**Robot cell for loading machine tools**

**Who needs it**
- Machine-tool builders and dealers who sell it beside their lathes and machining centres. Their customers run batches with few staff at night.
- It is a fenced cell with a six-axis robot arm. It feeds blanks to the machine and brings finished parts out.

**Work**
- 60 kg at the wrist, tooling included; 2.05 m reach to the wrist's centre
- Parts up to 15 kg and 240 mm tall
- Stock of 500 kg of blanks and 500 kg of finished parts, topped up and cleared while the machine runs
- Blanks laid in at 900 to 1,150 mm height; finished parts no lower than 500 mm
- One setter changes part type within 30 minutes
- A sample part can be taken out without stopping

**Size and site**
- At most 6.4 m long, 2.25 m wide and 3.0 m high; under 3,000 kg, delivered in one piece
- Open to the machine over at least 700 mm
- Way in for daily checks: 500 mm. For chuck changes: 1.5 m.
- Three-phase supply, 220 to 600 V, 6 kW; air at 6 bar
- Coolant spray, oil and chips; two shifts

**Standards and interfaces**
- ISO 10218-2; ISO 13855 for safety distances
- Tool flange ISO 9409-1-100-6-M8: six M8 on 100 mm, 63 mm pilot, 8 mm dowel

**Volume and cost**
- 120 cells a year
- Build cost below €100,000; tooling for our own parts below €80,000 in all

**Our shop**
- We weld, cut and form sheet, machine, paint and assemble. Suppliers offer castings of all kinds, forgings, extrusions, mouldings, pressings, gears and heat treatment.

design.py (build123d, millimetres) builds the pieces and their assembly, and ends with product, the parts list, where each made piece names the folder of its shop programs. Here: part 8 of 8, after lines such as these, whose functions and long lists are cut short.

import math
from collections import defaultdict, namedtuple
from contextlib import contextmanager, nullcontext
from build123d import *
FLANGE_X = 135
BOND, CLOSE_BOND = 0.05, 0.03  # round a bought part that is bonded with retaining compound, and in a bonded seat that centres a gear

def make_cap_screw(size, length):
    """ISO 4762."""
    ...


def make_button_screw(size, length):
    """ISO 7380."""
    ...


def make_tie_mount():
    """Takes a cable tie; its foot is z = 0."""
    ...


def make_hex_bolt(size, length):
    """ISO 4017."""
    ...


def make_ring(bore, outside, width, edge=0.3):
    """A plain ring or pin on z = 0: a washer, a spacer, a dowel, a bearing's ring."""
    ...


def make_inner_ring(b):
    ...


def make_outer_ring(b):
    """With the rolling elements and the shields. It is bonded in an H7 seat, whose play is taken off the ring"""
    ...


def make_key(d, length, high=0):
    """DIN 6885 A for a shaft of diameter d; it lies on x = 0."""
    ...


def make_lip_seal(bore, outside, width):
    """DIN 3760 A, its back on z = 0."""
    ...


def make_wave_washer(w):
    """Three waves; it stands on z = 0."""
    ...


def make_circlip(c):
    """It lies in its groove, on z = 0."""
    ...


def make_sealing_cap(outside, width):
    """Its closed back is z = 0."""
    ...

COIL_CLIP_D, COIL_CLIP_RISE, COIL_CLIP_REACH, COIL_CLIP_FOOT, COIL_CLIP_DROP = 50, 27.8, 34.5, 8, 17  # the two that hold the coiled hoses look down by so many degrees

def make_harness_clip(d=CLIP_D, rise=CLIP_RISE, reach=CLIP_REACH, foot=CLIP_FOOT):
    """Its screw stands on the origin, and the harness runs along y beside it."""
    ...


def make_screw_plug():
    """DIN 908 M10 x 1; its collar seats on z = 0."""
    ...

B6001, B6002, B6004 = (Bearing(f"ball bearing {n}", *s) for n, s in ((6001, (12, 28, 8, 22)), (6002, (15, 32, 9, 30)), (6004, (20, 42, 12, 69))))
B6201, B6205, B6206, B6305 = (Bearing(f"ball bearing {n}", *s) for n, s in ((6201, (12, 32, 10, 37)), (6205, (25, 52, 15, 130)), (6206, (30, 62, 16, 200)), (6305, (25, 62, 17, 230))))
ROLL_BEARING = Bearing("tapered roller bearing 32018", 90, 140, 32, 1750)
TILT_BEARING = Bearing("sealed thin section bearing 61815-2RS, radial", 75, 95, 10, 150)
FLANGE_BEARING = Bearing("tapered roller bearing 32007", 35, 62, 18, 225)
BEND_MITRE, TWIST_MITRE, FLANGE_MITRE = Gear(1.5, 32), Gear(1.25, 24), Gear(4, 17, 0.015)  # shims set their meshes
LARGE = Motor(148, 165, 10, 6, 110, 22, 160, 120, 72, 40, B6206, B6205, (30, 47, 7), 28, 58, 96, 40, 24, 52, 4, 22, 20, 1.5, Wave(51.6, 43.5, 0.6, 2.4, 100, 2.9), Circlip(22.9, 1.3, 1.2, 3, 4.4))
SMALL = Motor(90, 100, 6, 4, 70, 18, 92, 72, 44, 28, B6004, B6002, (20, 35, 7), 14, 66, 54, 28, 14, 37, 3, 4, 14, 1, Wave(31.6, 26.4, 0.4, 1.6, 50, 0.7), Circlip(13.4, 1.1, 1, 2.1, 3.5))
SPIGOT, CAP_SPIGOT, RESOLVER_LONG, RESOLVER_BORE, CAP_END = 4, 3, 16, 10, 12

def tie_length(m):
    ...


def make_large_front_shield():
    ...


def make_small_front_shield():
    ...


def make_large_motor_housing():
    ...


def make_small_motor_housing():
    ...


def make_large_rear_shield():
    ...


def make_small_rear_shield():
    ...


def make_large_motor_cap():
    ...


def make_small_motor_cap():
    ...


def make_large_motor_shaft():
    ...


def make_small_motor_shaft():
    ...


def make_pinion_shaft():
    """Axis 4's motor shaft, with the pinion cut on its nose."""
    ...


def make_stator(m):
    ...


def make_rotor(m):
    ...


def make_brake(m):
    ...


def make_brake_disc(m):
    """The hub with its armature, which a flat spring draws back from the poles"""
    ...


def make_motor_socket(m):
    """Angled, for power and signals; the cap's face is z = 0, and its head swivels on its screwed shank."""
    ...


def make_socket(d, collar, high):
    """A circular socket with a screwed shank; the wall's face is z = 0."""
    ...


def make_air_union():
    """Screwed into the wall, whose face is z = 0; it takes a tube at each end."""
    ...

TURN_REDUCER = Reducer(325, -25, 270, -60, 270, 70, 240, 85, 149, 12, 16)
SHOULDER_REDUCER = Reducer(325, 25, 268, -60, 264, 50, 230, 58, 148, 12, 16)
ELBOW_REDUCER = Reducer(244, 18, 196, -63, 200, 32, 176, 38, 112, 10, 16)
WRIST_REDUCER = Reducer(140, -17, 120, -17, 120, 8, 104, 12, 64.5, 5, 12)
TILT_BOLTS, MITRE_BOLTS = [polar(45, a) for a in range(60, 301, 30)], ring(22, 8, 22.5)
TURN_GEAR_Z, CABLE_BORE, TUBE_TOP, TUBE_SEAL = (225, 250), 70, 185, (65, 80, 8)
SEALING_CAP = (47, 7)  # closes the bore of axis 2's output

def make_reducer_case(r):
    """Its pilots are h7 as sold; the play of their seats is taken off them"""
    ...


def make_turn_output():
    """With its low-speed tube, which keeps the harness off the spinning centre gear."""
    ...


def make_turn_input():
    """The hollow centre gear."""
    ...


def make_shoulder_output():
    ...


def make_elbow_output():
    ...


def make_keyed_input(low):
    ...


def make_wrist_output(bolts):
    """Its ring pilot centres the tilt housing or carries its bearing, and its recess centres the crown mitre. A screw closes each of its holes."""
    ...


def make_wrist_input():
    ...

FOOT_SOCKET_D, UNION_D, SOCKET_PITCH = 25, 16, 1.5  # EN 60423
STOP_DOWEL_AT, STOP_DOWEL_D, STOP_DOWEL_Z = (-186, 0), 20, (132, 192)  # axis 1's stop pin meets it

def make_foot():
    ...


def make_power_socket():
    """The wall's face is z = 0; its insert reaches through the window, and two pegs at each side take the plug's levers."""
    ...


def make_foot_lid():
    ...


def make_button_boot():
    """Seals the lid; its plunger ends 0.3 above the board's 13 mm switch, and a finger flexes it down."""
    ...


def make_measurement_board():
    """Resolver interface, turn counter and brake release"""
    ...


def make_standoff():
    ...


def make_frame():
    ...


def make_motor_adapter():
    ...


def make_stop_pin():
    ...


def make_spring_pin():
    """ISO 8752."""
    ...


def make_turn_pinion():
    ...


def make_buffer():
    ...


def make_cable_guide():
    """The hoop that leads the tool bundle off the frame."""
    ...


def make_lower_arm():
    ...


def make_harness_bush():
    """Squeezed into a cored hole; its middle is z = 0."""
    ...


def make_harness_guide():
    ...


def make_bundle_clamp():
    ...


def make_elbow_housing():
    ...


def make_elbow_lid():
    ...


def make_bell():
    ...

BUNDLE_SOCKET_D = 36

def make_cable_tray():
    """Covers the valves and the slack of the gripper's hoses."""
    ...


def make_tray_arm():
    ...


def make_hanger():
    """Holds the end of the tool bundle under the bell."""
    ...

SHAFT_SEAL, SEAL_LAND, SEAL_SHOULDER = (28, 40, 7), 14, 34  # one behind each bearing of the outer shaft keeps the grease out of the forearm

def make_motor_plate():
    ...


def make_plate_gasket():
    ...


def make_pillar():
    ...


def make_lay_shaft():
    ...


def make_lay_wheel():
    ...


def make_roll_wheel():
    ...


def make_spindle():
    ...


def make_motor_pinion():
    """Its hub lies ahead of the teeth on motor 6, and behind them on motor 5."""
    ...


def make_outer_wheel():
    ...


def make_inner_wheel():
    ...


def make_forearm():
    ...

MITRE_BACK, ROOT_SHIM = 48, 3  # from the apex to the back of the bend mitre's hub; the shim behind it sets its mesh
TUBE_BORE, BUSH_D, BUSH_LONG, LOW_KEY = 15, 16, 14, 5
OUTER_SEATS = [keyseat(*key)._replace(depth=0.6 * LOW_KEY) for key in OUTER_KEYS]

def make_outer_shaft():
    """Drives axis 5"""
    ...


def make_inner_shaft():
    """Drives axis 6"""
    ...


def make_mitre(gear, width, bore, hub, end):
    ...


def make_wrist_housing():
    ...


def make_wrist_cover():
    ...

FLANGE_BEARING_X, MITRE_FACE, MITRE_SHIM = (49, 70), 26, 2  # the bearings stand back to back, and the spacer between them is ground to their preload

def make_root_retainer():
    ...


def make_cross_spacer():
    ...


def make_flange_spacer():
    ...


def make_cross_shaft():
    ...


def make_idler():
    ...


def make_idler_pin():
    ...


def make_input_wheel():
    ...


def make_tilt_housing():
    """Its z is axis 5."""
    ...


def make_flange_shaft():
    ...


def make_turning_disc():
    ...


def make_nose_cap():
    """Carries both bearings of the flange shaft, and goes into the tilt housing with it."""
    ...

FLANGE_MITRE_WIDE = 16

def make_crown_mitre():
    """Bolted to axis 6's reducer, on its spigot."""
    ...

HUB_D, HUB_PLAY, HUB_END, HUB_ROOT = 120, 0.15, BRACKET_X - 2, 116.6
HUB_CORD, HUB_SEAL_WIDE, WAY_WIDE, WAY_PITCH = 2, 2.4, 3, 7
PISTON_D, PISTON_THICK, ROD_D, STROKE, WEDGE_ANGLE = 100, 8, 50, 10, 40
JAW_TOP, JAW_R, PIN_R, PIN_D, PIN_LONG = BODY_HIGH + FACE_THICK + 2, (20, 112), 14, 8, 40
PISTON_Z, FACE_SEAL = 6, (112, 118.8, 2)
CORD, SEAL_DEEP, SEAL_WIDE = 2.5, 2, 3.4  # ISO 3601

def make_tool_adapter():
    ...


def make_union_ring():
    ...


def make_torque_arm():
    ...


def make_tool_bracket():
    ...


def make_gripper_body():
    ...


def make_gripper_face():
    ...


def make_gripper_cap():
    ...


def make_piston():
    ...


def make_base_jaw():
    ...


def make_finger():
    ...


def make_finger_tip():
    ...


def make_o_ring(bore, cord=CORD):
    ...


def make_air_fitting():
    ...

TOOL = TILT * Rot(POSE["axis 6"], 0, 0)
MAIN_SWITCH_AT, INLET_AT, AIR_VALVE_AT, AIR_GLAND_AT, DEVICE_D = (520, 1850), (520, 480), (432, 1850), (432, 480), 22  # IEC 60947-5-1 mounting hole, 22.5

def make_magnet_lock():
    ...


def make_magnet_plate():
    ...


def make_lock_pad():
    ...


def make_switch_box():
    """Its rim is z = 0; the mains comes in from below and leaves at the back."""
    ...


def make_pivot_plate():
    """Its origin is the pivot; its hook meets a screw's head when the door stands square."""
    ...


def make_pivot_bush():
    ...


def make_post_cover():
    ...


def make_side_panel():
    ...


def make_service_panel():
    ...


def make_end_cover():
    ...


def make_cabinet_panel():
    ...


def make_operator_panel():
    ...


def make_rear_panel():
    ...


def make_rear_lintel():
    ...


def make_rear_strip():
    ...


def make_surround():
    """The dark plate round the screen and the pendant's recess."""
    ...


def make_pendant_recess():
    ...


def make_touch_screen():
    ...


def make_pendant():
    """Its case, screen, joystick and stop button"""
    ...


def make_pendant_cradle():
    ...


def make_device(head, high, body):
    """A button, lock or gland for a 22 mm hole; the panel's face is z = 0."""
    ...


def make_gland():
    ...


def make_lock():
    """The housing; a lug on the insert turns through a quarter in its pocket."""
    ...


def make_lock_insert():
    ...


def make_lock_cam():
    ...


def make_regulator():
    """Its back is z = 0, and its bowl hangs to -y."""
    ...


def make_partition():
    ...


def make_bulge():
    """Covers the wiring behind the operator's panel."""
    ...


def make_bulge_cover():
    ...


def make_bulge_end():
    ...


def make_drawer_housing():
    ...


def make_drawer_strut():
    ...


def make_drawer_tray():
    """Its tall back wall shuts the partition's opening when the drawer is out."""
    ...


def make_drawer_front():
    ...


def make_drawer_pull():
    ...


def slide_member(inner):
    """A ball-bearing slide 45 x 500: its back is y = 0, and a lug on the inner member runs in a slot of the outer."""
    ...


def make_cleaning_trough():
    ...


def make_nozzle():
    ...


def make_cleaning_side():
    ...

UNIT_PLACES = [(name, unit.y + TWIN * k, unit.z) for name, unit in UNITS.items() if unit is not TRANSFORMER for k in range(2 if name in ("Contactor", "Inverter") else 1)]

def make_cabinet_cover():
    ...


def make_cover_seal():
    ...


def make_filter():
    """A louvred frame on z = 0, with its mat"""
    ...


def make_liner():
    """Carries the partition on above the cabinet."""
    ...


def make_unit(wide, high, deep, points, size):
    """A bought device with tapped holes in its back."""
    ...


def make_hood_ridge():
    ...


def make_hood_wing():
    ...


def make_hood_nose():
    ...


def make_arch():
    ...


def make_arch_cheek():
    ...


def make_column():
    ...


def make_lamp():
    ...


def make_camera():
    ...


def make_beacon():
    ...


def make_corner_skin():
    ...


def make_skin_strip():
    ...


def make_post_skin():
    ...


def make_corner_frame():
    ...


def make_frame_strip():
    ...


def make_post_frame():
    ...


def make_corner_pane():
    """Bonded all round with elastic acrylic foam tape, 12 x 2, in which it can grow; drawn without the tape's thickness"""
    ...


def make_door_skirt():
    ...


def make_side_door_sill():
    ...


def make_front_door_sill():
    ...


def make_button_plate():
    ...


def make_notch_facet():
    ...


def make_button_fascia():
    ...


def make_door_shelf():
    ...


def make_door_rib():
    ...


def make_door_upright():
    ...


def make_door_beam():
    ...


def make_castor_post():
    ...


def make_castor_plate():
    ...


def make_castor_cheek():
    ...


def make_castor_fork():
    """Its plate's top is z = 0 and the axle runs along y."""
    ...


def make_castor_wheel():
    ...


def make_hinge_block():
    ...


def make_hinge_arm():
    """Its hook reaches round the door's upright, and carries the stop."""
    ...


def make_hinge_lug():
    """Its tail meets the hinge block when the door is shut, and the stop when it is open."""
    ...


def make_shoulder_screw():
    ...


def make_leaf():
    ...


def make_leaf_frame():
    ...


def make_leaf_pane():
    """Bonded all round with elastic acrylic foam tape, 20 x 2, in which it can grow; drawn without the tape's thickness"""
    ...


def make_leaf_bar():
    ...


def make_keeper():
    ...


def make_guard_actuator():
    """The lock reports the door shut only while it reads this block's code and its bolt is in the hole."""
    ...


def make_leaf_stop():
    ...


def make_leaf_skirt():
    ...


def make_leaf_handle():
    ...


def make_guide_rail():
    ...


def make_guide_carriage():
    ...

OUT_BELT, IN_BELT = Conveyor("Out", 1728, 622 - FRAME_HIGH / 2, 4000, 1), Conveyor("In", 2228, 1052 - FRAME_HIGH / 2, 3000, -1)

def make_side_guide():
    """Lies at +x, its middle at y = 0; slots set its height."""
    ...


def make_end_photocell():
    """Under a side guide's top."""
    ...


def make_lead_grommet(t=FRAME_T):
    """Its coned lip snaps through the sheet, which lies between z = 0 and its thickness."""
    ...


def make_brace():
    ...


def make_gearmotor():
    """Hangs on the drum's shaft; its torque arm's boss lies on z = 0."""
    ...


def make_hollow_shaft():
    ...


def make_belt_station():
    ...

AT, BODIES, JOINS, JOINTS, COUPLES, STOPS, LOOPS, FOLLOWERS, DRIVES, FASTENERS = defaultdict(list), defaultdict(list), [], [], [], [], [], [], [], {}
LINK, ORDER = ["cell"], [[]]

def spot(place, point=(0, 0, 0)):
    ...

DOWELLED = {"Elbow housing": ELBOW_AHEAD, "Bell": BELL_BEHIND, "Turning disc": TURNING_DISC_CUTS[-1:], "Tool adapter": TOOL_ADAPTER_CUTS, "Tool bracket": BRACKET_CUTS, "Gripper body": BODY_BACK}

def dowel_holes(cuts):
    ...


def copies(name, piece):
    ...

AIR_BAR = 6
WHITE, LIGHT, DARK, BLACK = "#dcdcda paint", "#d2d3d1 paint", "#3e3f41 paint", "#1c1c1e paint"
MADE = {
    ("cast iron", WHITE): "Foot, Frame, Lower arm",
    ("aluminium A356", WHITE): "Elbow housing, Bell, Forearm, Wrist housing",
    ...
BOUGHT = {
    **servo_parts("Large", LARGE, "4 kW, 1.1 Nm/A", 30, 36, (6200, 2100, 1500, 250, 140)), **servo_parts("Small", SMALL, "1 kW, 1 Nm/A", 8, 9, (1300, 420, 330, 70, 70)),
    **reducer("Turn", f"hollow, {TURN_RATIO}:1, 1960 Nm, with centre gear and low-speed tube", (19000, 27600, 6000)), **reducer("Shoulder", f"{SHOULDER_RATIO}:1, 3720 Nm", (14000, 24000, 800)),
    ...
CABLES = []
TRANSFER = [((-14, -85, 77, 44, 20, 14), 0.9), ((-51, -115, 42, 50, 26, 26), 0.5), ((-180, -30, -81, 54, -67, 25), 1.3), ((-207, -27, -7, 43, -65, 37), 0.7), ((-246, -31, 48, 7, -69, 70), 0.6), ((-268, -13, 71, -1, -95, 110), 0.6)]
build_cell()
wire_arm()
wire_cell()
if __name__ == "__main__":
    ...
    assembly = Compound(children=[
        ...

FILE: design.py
        *copies("Filter", make_filter()),  # Filter
        *copies("Liner", make_liner()),  # Liner
        *copies("Cabinet cover", make_cabinet_cover()),  # Cabinet cover
        *copies("Cover seal", make_cover_seal()),  # Cover seal
        *copies("Button screw M5x10", make_button_screw(5, 10)),  # Button screw M5x10
        *copies("Partition", make_partition()),  # Partition
        *copies("Bulge", make_bulge()),  # Bulge
        *copies("Bulge end", make_bulge_end()),  # Bulge end
        *copies("Drawer housing", make_drawer_housing()),  # Drawer housing
        *copies("Drawer strut", make_drawer_strut()),  # Drawer strut
        *copies("Bulge cover", make_bulge_cover()),  # Bulge cover
        *copies("Tie mount", make_tie_mount()),  # Tie mount
        *copies("Drawer tray", make_drawer_tray()),  # Drawer tray
        *copies("Magnet plate", make_magnet_plate()),  # Magnet plate
        *copies("Slide outer", slide_member(False)),  # Slide outer
        *copies("Slide inner", slide_member(True)),  # Slide inner
        *copies("Button screw M4x6", make_button_screw(4, 6)),  # Button screw M4x6
        *copies("Magnet lock", make_magnet_lock()),  # Magnet lock
        *copies("Button screw M6x16", make_button_screw(6, 16)),  # Button screw M6x16
        *copies("Key 8x7x63", make_key(25, 63)),  # Key 8x7x63
        *copies("Gearmotor", make_gearmotor()),  # Gearmotor
        *copies("Gearmotor shaft", make_hollow_shaft()),  # Gearmotor shaft
        *copies("Brace", make_brace()),  # Brace
        *copies("Belt station", make_belt_station()),  # Belt station
        *copies("Button screw M5x12", make_button_screw(5, 12)),  # Button screw M5x12
        *copies("Side guide", make_side_guide()),  # Side guide
        *copies("End photocell", make_end_photocell()),  # End photocell
        *copies("Lead grommet", make_lead_grommet()),  # Lead grommet
        *copies("Cleaning trough", make_cleaning_trough()),  # Cleaning trough
        *copies("Cleaning side", make_cleaning_side()),  # Cleaning side
        *copies("Blow valve", make_unit(85, 70, 50, [(-30, 0), (30, 0)], 5)),  # Blow valve
        *copies("Nozzle", make_nozzle()),  # Nozzle
        *copies("Panel nut", make_ring(DEVICE_D, 29, 5)),  # Panel nut
        *copies("Foot", make_foot()),  # Foot
        *copies("Foot socket", make_socket(FOOT_SOCKET_D, 38, 30)),  # Foot socket
        *copies("Air union", make_air_union()),  # Air union
        *copies("Power socket", make_power_socket()),  # Power socket
        *copies("Stop dowel", make_ring(0, STOP_DOWEL_D + 0.02, 60, 1)),  # Stop dowel
        *copies("Foot lid", make_foot_lid()),  # Foot lid
        *copies("Button boot", make_button_boot()),  # Button boot
        *copies("Standoff", make_standoff()),  # Standoff
        *copies("Button screw M3x8", make_button_screw(3, 8)),  # Button screw M3x8
        *copies("Measurement board", make_measurement_board()),  # Measurement board
        *copies("Turn reducer case", make_reducer_case(TURN_REDUCER)),  # Turn reducer case
        *copies("Turn reducer output", make_turn_output()),  # Turn reducer output
        *copies("Turn reducer input", make_turn_input()),  # Turn reducer input
        *copies("Cap screw M12x45", make_cap_screw(12, 45)),  # Cap screw M12x45
        *copies("Frame", make_frame()),  # Frame
        *copies("Tube seal", make_lip_seal(*TUBE_SEAL)),  # Tube seal
        *copies("Stop pin", make_stop_pin()),  # Stop pin
        *copies("Friction washer", make_ring(12.5, 18, 4, 0)),  # Friction washer
        *copies("Spring pin", make_spring_pin()),  # Spring pin
        *copies("Screw plug", make_screw_plug()),  # Screw plug
        *copies("Cap screw M12x100", make_cap_screw(12, 100)),  # Cap screw M12x100
        *copies("Cable guide", make_cable_guide()),  # Cable guide
        *copies("Large front shield", make_large_front_shield()),  # Large front shield
        *copies("Large motor seal", make_lip_seal(*LARGE.seal)),  # Large motor seal
        *copies("Bearing 30x62 outer", make_outer_ring(B6206)),  # Bearing 30x62 outer
        *copies("Bearing 30x62 inner", make_inner_ring(B6206)),  # Bearing 30x62 inner
        *copies("Large motor shaft", make_large_motor_shaft()),  # Large motor shaft
        *copies("Large rotor", make_rotor(LARGE)),  # Large rotor
        *copies("Large motor housing", make_large_motor_housing()),  # Large motor housing
        *copies("Large stator", make_stator(LARGE)),  # Large stator
        *copies("Large rear shield", make_large_rear_shield()),  # Large rear shield
        *copies("Large wave washer", make_wave_washer(LARGE.washer)),  # Large wave washer
        *copies("Bearing 25x52 outer", make_outer_ring(B6205)),  # Bearing 25x52 outer
        *copies("Bearing 25x52 inner", make_inner_ring(B6205)),  # Bearing 25x52 inner
        *copies("Key 8x7x18", make_key(24, 18)),  # Key 8x7x18
        *copies("Large brake disc", make_brake_disc(LARGE)),  # Large brake disc
        *copies("Large circlip", make_circlip(LARGE.circlip)),  # Large circlip
        *copies("Large brake", make_brake(LARGE)),  # Large brake
        *copies("Cap screw M6x50", make_cap_screw(6, 50)),  # Cap screw M6x50
        *copies("Large resolver rotor", make_ring(RESOLVER_BORE, LARGE.resolver / 2, RESOLVER_LONG)),  # Large resolver rotor
        *copies("Large motor cap", make_large_motor_cap()),  # Large motor cap
        *copies("Large resolver stator", make_ring(LARGE.resolver / 2 + 0.6, LARGE.resolver - BOND, RESOLVER_LONG)),  # Large resolver stator
        *copies("Large motor socket", make_motor_socket(LARGE)),  # Large motor socket
        *copies("Large tie screw", make_cap_screw(LARGE.tie, tie_length(LARGE))),  # Large tie screw
        *copies("Key 8x7x32", make_key(28, 32)),  # Key 8x7x32
        *copies("Turn pinion", make_turn_pinion()),  # Turn pinion
        *copies("Cap screw M10x35", make_cap_screw(10, 35)),  # Cap screw M10x35
        *copies("Buffer", make_buffer()),  # Buffer
        *copies("Shoulder reducer case", make_reducer_case(SHOULDER_REDUCER)),  # Shoulder reducer case
        *copies("Shoulder reducer output", make_shoulder_output()),  # Shoulder reducer output
        *copies("Sealing cap", make_sealing_cap(*SEALING_CAP)),  # Sealing cap
        *copies("Shoulder reducer input", make_keyed_input(-80)),  # Shoulder reducer input
        *copies("Lower arm", make_lower_arm()),  # Lower arm
        *copies("Harness bush", make_harness_bush()),  # Harness bush
        *copies("Harness guide", make_harness_guide()),  # Harness guide
        *copies("Harness clip", make_harness_clip()),  # Harness clip
        *copies("Cap screw M8x16", make_cap_screw(8, 16)),  # Cap screw M8x16
        *copies("Cap screw M16x100", make_cap_screw(16, 100)),  # Cap screw M16x100
        *copies("Bundle clamp", make_bundle_clamp()),  # Bundle clamp
        *copies("Motor adapter", make_motor_adapter()),  # Motor adapter
        *copies("Cap screw M8x25", make_cap_screw(8, 25)),  # Cap screw M8x25
        *copies("Elbow housing", make_elbow_housing()),  # Elbow housing
        *copies("Elbow reducer case", make_reducer_case(ELBOW_REDUCER)),  # Elbow reducer case
        *copies("Elbow reducer output", make_elbow_output()),  # Elbow reducer output
        *copies("Elbow reducer input", make_keyed_input(-43)),  # Elbow reducer input
        *copies("Tool dowel", make_ring(0, 8, 18)),  # Tool dowel
        *copies("Cap screw M10x45", make_cap_screw(10, 45)),  # Cap screw M10x45
        *copies("Bell", make_bell()),  # Bell
        *copies("Bearing 90x140 outer", make_outer_ring(ROLL_BEARING)),  # Bearing 90x140 outer
        *copies("Bearing 90x140 inner", make_inner_ring(ROLL_BEARING)),  # Bearing 90x140 inner
        *copies("Bearing 15x32 outer", make_outer_ring(B6002)),  # Bearing 15x32 outer
        *copies("Bearing 15x32 inner", make_inner_ring(B6002)),  # Bearing 15x32 inner
        *copies("Roll seal", make_lip_seal(100, ROLL_BEARING.outside, 12)),  # Roll seal
        *copies("Forearm", make_forearm()),  # Forearm
        *copies("Spindle", make_spindle()),  # Spindle
        *copies("Wrist housing", make_wrist_housing()),  # Wrist housing
        *copies("Bend cross mitre", make_mitre(BEND_MITRE, 7, 12, 20, 39)),  # Bend cross mitre
        *copies("Cross shaft", make_cross_shaft()),  # Cross shaft
        *copies("Bearing 12x28 outer", make_outer_ring(B6001)),  # Bearing 12x28 outer
        *copies("Bearing 12x28 inner", make_inner_ring(B6001)),  # Bearing 12x28 inner
        *copies("Cross spacer", make_cross_spacer()),  # Cross spacer
        *copies("Key 4x4x12", make_key(12, 12)),  # Key 4x4x12
        *copies("Twist cross mitre", make_mitre(TWIST_MITRE, 6, 12, 20, 39)),  # Twist cross mitre
        *copies("Outer shaft", make_outer_shaft()),  # Outer shaft
        *copies("Needle bush", make_ring(12.03, BUSH_D + 0.03, BUSH_LONG)),  # Needle bush
        *copies("Bearing 25x62 outer", make_outer_ring(B6305)),  # Bearing 25x62 outer
        *copies("Bearing 25x62 inner", make_inner_ring(B6305)),  # Bearing 25x62 inner
        *copies("Root shim", make_ring(25.1, 35, ROOT_SHIM, 0)),  # Root shim
        *copies("Key 8x5x14", make_key(25, 14, LOW_KEY)),  # Key 8x5x14
        *copies("Bend mitre", make_mitre(BEND_MITRE, 7, 25, 33, MITRE_BACK)),  # Bend mitre
        *copies("Inner shaft", make_inner_shaft()),  # Inner shaft
        *copies("Twist mitre", make_mitre(TWIST_MITRE, 6, 12, 20, 29)),  # Twist mitre
        *copies("Thrust washer", make_ring(12.1, 18, 1, 0)),  # Thrust washer
        *copies("Root retainer", make_root_retainer()),  # Root retainer
        *copies("Wrist shaft seal", make_lip_seal(*SHAFT_SEAL)),  # Wrist shaft seal
        *copies("Tilt housing", make_tilt_housing()),  # Tilt housing
        *copies("Nose cap", make_nose_cap()),  # Nose cap
        *copies("Bearing 35x62 outer", make_outer_ring(FLANGE_BEARING)),  # Bearing 35x62 outer
        *copies("Bearing 35x62 inner", make_inner_ring(FLANGE_BEARING)),  # Bearing 35x62 inner
        *copies("Flange seal", make_lip_seal(50, 65, 8)),  # Flange seal
        *copies("Flange shaft", make_flange_shaft()),  # Flange shaft
        *copies("Flange spacer", make_flange_spacer()),  # Flange spacer
        *copies("Mitre shim", make_ring(35.1, 45, MITRE_SHIM, 0)),  # Mitre shim
        *copies("Flange mitre", make_mitre(FLANGE_MITRE, FLANGE_MITRE_WIDE, 25, 46, FLANGE_BEARING_X[0] - MITRE_SHIM)),  # Flange mitre
        *copies("Mitre washer", make_ring(10.5, 30, 2.5, 0)),  # Mitre washer
        *copies("Cap screw M6x25", make_cap_screw(6, 25)),  # Cap screw M6x25
        *copies("Bearing 75x95 outer", make_outer_ring(TILT_BEARING)),  # Bearing 75x95 outer
        *copies("Bearing 75x95 inner", make_inner_ring(TILT_BEARING)),  # Bearing 75x95 inner
        *copies("Turning disc", make_turning_disc()),  # Turning disc
        *copies("Disc dowel", make_ring(0, 6.02, 16)),  # Disc dowel
        *copies("Wrist reducer case", make_reducer_case(WRIST_REDUCER)),  # Wrist reducer case
        *copies("Wrist reducer output", make_wrist_output(TILT_BOLTS)),  # Wrist reducer output
        *copies("Crown reducer output", make_wrist_output(MITRE_BOLTS)),  # Crown reducer output
        *copies("Wrist reducer input", make_wrist_input()),  # Wrist reducer input
        *copies("Cap screw M6x30", make_cap_screw(6, 30)),  # Cap screw M6x30
        *copies("Idler pin", make_idler_pin()),  # Idler pin
        *copies("Idler", make_idler()),  # Idler
        *copies("Bearing 12x32 outer", make_outer_ring(B6201)),  # Bearing 12x32 outer
        *copies("Bearing 12x32 inner", make_inner_ring(B6201)),  # Bearing 12x32 inner
        *copies("Key 5x5x10", make_key(17, 10)),  # Key 5x5x10
        *copies("Input wheel", make_input_wheel()),  # Input wheel
        *copies("Wrist cover", make_wrist_cover()),  # Wrist cover
        *copies("Button screw M4x12", make_button_screw(4, 12)),  # Button screw M4x12
        *copies("Crown mitre", make_crown_mitre()),  # Crown mitre
        *copies("Cap screw M8x35", make_cap_screw(8, 35)),  # Cap screw M8x35
        *copies("Roll shim", make_ring(90.1, 110, 1, 0)),  # Roll shim
        *copies("Roll wheel", make_roll_wheel()),  # Roll wheel
        *copies("Outer wheel", make_outer_wheel()),  # Outer wheel
        *copies("Inner wheel", make_inner_wheel()),  # Inner wheel
        *copies("Lay shaft", make_lay_shaft()),  # Lay shaft
        *copies("Key 6x6x12", make_key(20, 12)),  # Key 6x6x12
        *copies("Lay wheel", make_lay_wheel()),  # Lay wheel
        *copies("Pillar", make_pillar()),  # Pillar
        *copies("Motor plate", make_motor_plate()),  # Motor plate
        *copies("Plate gasket", make_plate_gasket()),  # Plate gasket
        *copies("Small front shield", make_small_front_shield()),  # Small front shield
        *copies("Small motor seal", make_lip_seal(*SMALL.seal)),  # Small motor seal
        *copies("Bearing 20x42 outer", make_outer_ring(B6004)),  # Bearing 20x42 outer
        *copies("Bearing 20x42 inner", make_inner_ring(B6004)),  # Bearing 20x42 inner
        *copies("Pinion shaft", make_pinion_shaft()),  # Pinion shaft
        *copies("Small rotor", make_rotor(SMALL)),  # Small rotor
        *copies("Small motor housing", make_small_motor_housing()),  # Small motor housing
        *copies("Small stator", make_stator(SMALL)),  # Small stator
        *copies("Small rear shield", make_small_rear_shield()),  # Small rear shield
        *copies("Small wave washer", make_wave_washer(SMALL.washer)),  # Small wave washer
        *copies("Key 5x5x18", make_key(14, 18)),  # Key 5x5x18
        *copies("Small brake disc", make_brake_disc(SMALL)),  # Small brake disc
        *copies("Small circlip", make_circlip(SMALL.circlip)),  # Small circlip
        *copies("Small brake", make_brake(SMALL)),  # Small brake
        *copies("Cap screw M4x35", make_cap_screw(4, 35)),  # Cap screw M4x35
        *copies("Small resolver rotor", make_ring(RESOLVER_BORE, SMALL.resolver / 2, RESOLVER_LONG)),  # Small resolver rotor
        *copies("Small motor cap", make_small_motor_cap()),  # Small motor cap
        *copies("Small resolver stator", make_ring(SMALL.resolver / 2 + 0.6, SMALL.resolver - BOND, RESOLVER_LONG)),  # Small resolver stator
        *copies("Small motor socket", make_motor_socket(SMALL)),  # Small motor socket
        *copies("Small tie screw", make_cap_screw(SMALL.tie, tie_length(SMALL))),  # Small tie screw
        *copies("Small motor shaft", make_small_motor_shaft()),  # Small motor shaft
        *copies("Motor pinion", make_motor_pinion()),  # Motor pinion
        *copies("Cap screw M8x120", make_cap_screw(8, 120)),  # Cap screw M8x120
        *copies("Elbow lid", make_elbow_lid()),  # Elbow lid
        *copies("Hanger", make_hanger()),  # Hanger
        *copies("Bundle socket", make_socket(BUNDLE_SOCKET_D, 44, 30)),  # Bundle socket
        *copies("Socket nut", make_ring(BUNDLE_SOCKET_D, 43, 5)),  # Socket nut
        *copies("Tray arm", make_tray_arm()),  # Tray arm
        *copies("Cable tray", make_cable_tray()),  # Cable tray
        *copies("Valve block", make_unit(130, 60, 50, [(-50, 0), (50, 0)], 5)),  # Valve block
        *copies("Tool bracket", make_tool_bracket()),  # Tool bracket
        *copies("Tool adapter", make_tool_adapter()),  # Tool adapter
        *copies("Union seal", make_o_ring(HUB_ROOT, HUB_CORD)),  # Union seal
        *copies("Union ring", make_union_ring()),  # Union ring
        *copies("Torque arm", make_torque_arm()),  # Torque arm
        *copies("Coil clip", make_harness_clip(COIL_CLIP_D, COIL_CLIP_RISE, COIL_CLIP_REACH, COIL_CLIP_FOOT)),  # Coil clip
        *copies("Gripper body", make_gripper_body()),  # Gripper body
        *copies("Piston", make_piston()),  # Piston
        *copies("Piston seal", make_o_ring(PISTON_D - 2 * SEAL_DEEP)),  # Piston seal
        *copies("Rod seal", make_o_ring(ROD_D - 2 * SEAL_DEEP)),  # Rod seal
        *copies("Face seal", make_o_ring(FACE_SEAL[0] + 1)),  # Face seal
        *copies("Base jaw", make_base_jaw()),  # Base jaw
        *copies("Wedge pin", make_ring(0, PIN_D + 0.03, PIN_LONG)),  # Wedge pin
        *copies("Gripper face", make_gripper_face()),  # Gripper face
        *copies("Gripper cap", make_gripper_cap()),  # Gripper cap
        *copies("Air fitting", make_air_fitting()),  # Air fitting
        *copies("Cap screw M10x80", make_cap_screw(10, 80)),  # Cap screw M10x80
        *copies("Finger", make_finger()),  # Finger
        *copies("Finger tip", make_finger_tip()),  # Finger tip
        *copies("Foot washer", make_ring(17, 30, 3, 0)),  # Foot washer
        *copies("Hex bolt M16x80", make_hex_bolt(16, 80)),  # Hex bolt M16x80
        *copies("Hood ridge", make_hood_ridge()),  # Hood ridge
        *copies("Hood wing", make_hood_wing()),  # Hood wing
        *copies("Hood nose", make_hood_nose()),  # Hood nose
        *copies("Arch", make_arch()),  # Arch
        *copies("Arch cheek", make_arch_cheek()),  # Arch cheek
        *copies("Column", make_column()),  # Column
        *copies("Lamp", make_lamp()),  # Lamp
        *copies("Camera", make_camera()),  # Camera
        *copies("Beacon", make_beacon()),  # Beacon
        *copies("Rear panel", make_rear_panel()),  # Rear panel
        *copies("Main switch", make_device(56, 36, 35)),  # Main switch
        *copies("Cable gland", make_gland()),  # Cable gland
        *copies("Air valve", make_device(50, 36, 35)),  # Air valve
        *copies("Switch box", make_switch_box()),  # Switch box
        *copies("Machine socket", make_power_socket()),  # Machine socket
        *copies("Rear lintel", make_rear_lintel()),  # Rear lintel
        *copies("Regulator", make_regulator()),  # Regulator
        *copies("Rear strip", make_rear_strip()),  # Rear strip
        *copies("Cabinet panel", make_cabinet_panel()),  # Cabinet panel
        *copies("Pivot plate", make_pivot_plate()),  # Pivot plate
        *copies("Pivot bush", make_pivot_bush()),  # Pivot bush
        *copies("Lock", make_lock()),  # Lock
        *copies("Lock insert", make_lock_insert()),  # Lock insert
        *copies("Lock cam", make_lock_cam()),  # Lock cam
        *copies("Post cover", make_post_cover()),  # Post cover
        *copies("Operator panel", make_operator_panel()),  # Operator panel
        *copies("Pendant recess", make_pendant_recess()),  # Pendant recess
        *copies("Pendant cradle", make_pendant_cradle()),  # Pendant cradle
        *copies("Surround", make_surround()),  # Surround
        *copies("Touch screen", make_touch_screen()),  # Touch screen
        *copies("Stop button", make_device(40, 32, 35)),  # Stop button
        *copies("Green button", make_device(23, 12, 35)),  # Green button
        *copies("Blue button", make_device(23, 12, 35)),  # Blue button
        *copies("Key switch", make_device(23, 24, 35)),  # Key switch
        *copies("Pendant", make_pendant()),  # Pendant
        *copies("End cover", make_end_cover()),  # End cover
        *copies("Service panel", make_service_panel()),  # Service panel
        *copies("Lock pad", make_lock_pad()),  # Lock pad
        *copies("Side panel", make_side_panel()),  # Side panel
        *copies("Drawer front", make_drawer_front()),  # Drawer front
        *copies("Drawer pull", make_drawer_pull()),  # Drawer pull
        *copies("Hinge arm", make_hinge_arm()),  # Hinge arm
        *copies("Hinge block", make_hinge_block()),  # Hinge block
        *copies("Button screw M8x25", make_button_screw(8, 25)),  # Button screw M8x25
        *copies("Hinge washer", make_ring(16.2, 26, 1.5, 0)),  # Hinge washer
        *copies("Door shelf", make_door_shelf()),  # Door shelf
        *copies("Door upright", make_door_upright()),  # Door upright
        *copies("Door rib", make_door_rib()),  # Door rib
        *copies("Door beam", make_door_beam()),  # Door beam
        *copies("Castor post", make_castor_post()),  # Castor post
        *copies("Castor cheek", make_castor_cheek()),  # Castor cheek
        *copies("Castor plate", make_castor_plate()),  # Castor plate
        *copies("Corner skin", make_corner_skin()),  # Corner skin
        *copies("Skin strip", make_skin_strip()),  # Skin strip
        *copies("Post skin", make_post_skin()),  # Post skin
        *copies("Hinge lug", make_hinge_lug()),  # Hinge lug
        *copies("Corner pane", make_corner_pane()),  # Corner pane
        *copies("Corner frame", make_corner_frame()),  # Corner frame
        *copies("Frame strip", make_frame_strip()),  # Frame strip
        *copies("Post frame", make_post_frame()),  # Post frame
        *copies("Button plate", make_button_plate()),  # Button plate
        *copies("Notch facet", make_notch_facet()),  # Notch facet
        *copies("Button fascia", make_button_fascia()),  # Button fascia
        *copies("Black button", make_device(23, 12, 35)),  # Black button
        *copies("Door skirt", make_door_skirt()),  # Door skirt
        *copies("Side door sill", make_side_door_sill()),  # Side door sill
        *copies("Front door sill", make_front_door_sill()),  # Front door sill
        *copies("Castor fork", make_castor_fork()),  # Castor fork
        *copies("Castor wheel", make_castor_wheel()),  # Castor wheel
        *copies("Leaf", make_leaf()),  # Leaf
        *copies("Keeper", make_keeper()),  # Keeper
        *copies("Leaf bar", make_leaf_bar()),  # Leaf bar
        *copies("Leaf stop", make_leaf_stop()),  # Leaf stop
        *copies("Guard actuator", make_guard_actuator()),  # Guard actuator
        *copies("Leaf pane", make_leaf_pane()),  # Leaf pane
        *copies("Leaf frame", make_leaf_frame()),  # Leaf frame
        *copies("Leaf skirt", make_leaf_skirt()),  # Leaf skirt
        *copies("Leaf handle", make_leaf_handle()),  # Leaf handle
        *copies("Guide rail", make_guide_rail()),  # Guide rail
        *copies("Guide carriage", make_guide_carriage()),  # Guide carriage
        *copies("Carriage washer", make_ring(5.3, 15, 1.2, 0)),  # Carriage washer
        *copies("Hinge pin", make_shoulder_screw()),  # Hinge pin
    ])
    pieces = {name: {"folder": name.lower().replace(" ", "_"), "material": material, "finish": finish} for (material, finish), names in MADE.items() for name in names.split(", ")}
    pieces["Arch"]["inside"] = LIGHT
    product = {
        "name": "Machine tending cell with a six-axis arm",
        "yearly": 120,
        "pieces": {**pieces, **BOUGHT, **FASTENERS},
        "bodies": dict(BODIES),
        "joins": JOINS,
        "joints": JOINTS,
        "stops": STOPS,
        "loops": LOOPS,
        "followers": FOLLOWERS,
        "couples": COUPLES,
        "drives": DRIVES,
        "tolerances": {name: {"features": dowel_holes(cuts)} for name, cuts in DOWELLED.items()} | {"together": [["Flange shaft", "Turning disc"]]},
        "tools": [{"on": "Turning disc-1", "at": spot(TOOL, (FLANGE_X, 0, 0)), "payload_kg": 60}],
        "carries": [{"on": [f"{c.name} bed-1"], "newtons": 4900} for c in (OUT_BELT, IN_BELT)],
        # The site's cable and hose are drawn from their glands on.
        # Mains 220-600 V, 13 kVA: gland in the rear panel, main switch (40 A) in its box, 690 V breaker (set to 34 A at 220 V, 19 A at 400 V, 13 A at 600 V), transformer.
        # Earth: the mains' core goes to the cabinet's stud, and from there to the transformer, the rear panel, the frame and the foot; each motor cable has an earth core.
        # 400 V, 19 A, in three branches: 16 A through two contactors in series to the drive unit (10 kVA), 6 A to both inverters (1.1 kW), 6 A to the power supply (960 W).
        # 24 V, 24.6 A of 40 A, in six fused branches: robot computer (with pendant, beacon, valves and sensors, 3.9 A), vision computer (with camera, screen and fan, 3.6 A),
        # safety relay (with its three locks, both light curtains and both contactors' coils, 3.2 A), lamp relay (eight lamps, 6.7 A), the logic of the drive unit and the board (1.7 A),
        # and the brakes (5.5 A): through the fourth poles of both contactors in series to the drive unit, and fused again on the board.
        # Motors 1-3 (1.1 Nm/A; 36, 50 and 30 A peak) and 4-6 (1 Nm/A, 8 A peak): the drive unit's six outputs, the foot's rectangular power socket (18 phases and earth), one power cable to each motor.
        # What they feed back in slowing down or lowering goes into the drive unit's own braking resistor.
        # Their brakes and resolvers: one signal cable from each motor, the measurement board, the foot's first round socket, the drive unit. A coin cell on the board keeps the turn counts; the dots at each axis give its zero.
        # Gripper valves: robot computer outputs, the foot's second round socket, the outer bundle, the valve block.
        # Belt motors (1.6 A each): one inverter each, pressure switch, blow valve, lamp relay, beacon and pendant: robot computer. Camera, screen and fan: vision computer.
        # The robot computer has Ethernet to the vision computer and the drive unit, a field bus to both inverters (run, stop, speed), and 24 V signals to the safety relay and the machine's socket (door, chuck, cycle start).
        # The four stop buttons (recess, door, belt station, pendant), the pendant's enabling switch and the three coded locks (door, service door, drawer): two channels each to the safety relay.
        # It drops both contactors, whose mirror contacts it reads, and takes the torque off the drive unit and both inverters; the brakes lose their 24 V and close.
        # In a third position, which the safety relay reads as a stop, the recess's key switch bridges the fourth poles, for the release buttons in the foot.
        # The machine tool's safety circuits come by its socket to the safety relay, two channels each: emergency stop both ways, the cell's guards shut and locked, the machine's guard shut.
        # Light curtains, two channels each: while one is broken, the drive unit's safe zone keeps the arm off that belt, or stops it there. A belt takes parts through only while the arm is away.
        # A break that begins while its belt stands stops the cell until it is reset.
        # They stand 1150 (in) and 1350 (out) before their zones; ISO 13855 asks 1600 mm/s x 0.5 s + 128 = 928, and the loading, until the parts are taken off.
        # Air, 6 bar: gland, lockable valve, filter-regulator; one hose to the blow valve and its nozzle, one by the foot's union and the outer bundle to the valve block,
        # and from there four ways by the coil and the rotary union on axis 6 to both grippers.
        "cables": CABLES,
        "order": ORDER[0],
        "show": [{"move": {"gripper 1": STROKE}, "seconds": 0.4},
                 *({"move": {f"axis {n}": angle for n, angle in enumerate(angles, 1)}, "seconds": seconds} for angles, seconds in TRANSFER),
                 {"move": {"gripper 2": STROKE, "in drum": 90, "out drum": -90}, "light": True, "seconds": 1}],
        "spec": {"size": [5810, None, 2717], "grams": 2300000, "volts": 400, "watts": 6000, "mates": [["Turning disc-1", "PCD 100"]],
                 "loads": [{"in": f"Gripper body-{n}", "bar": AIR_BAR} for n in (1, 2)]},
    }
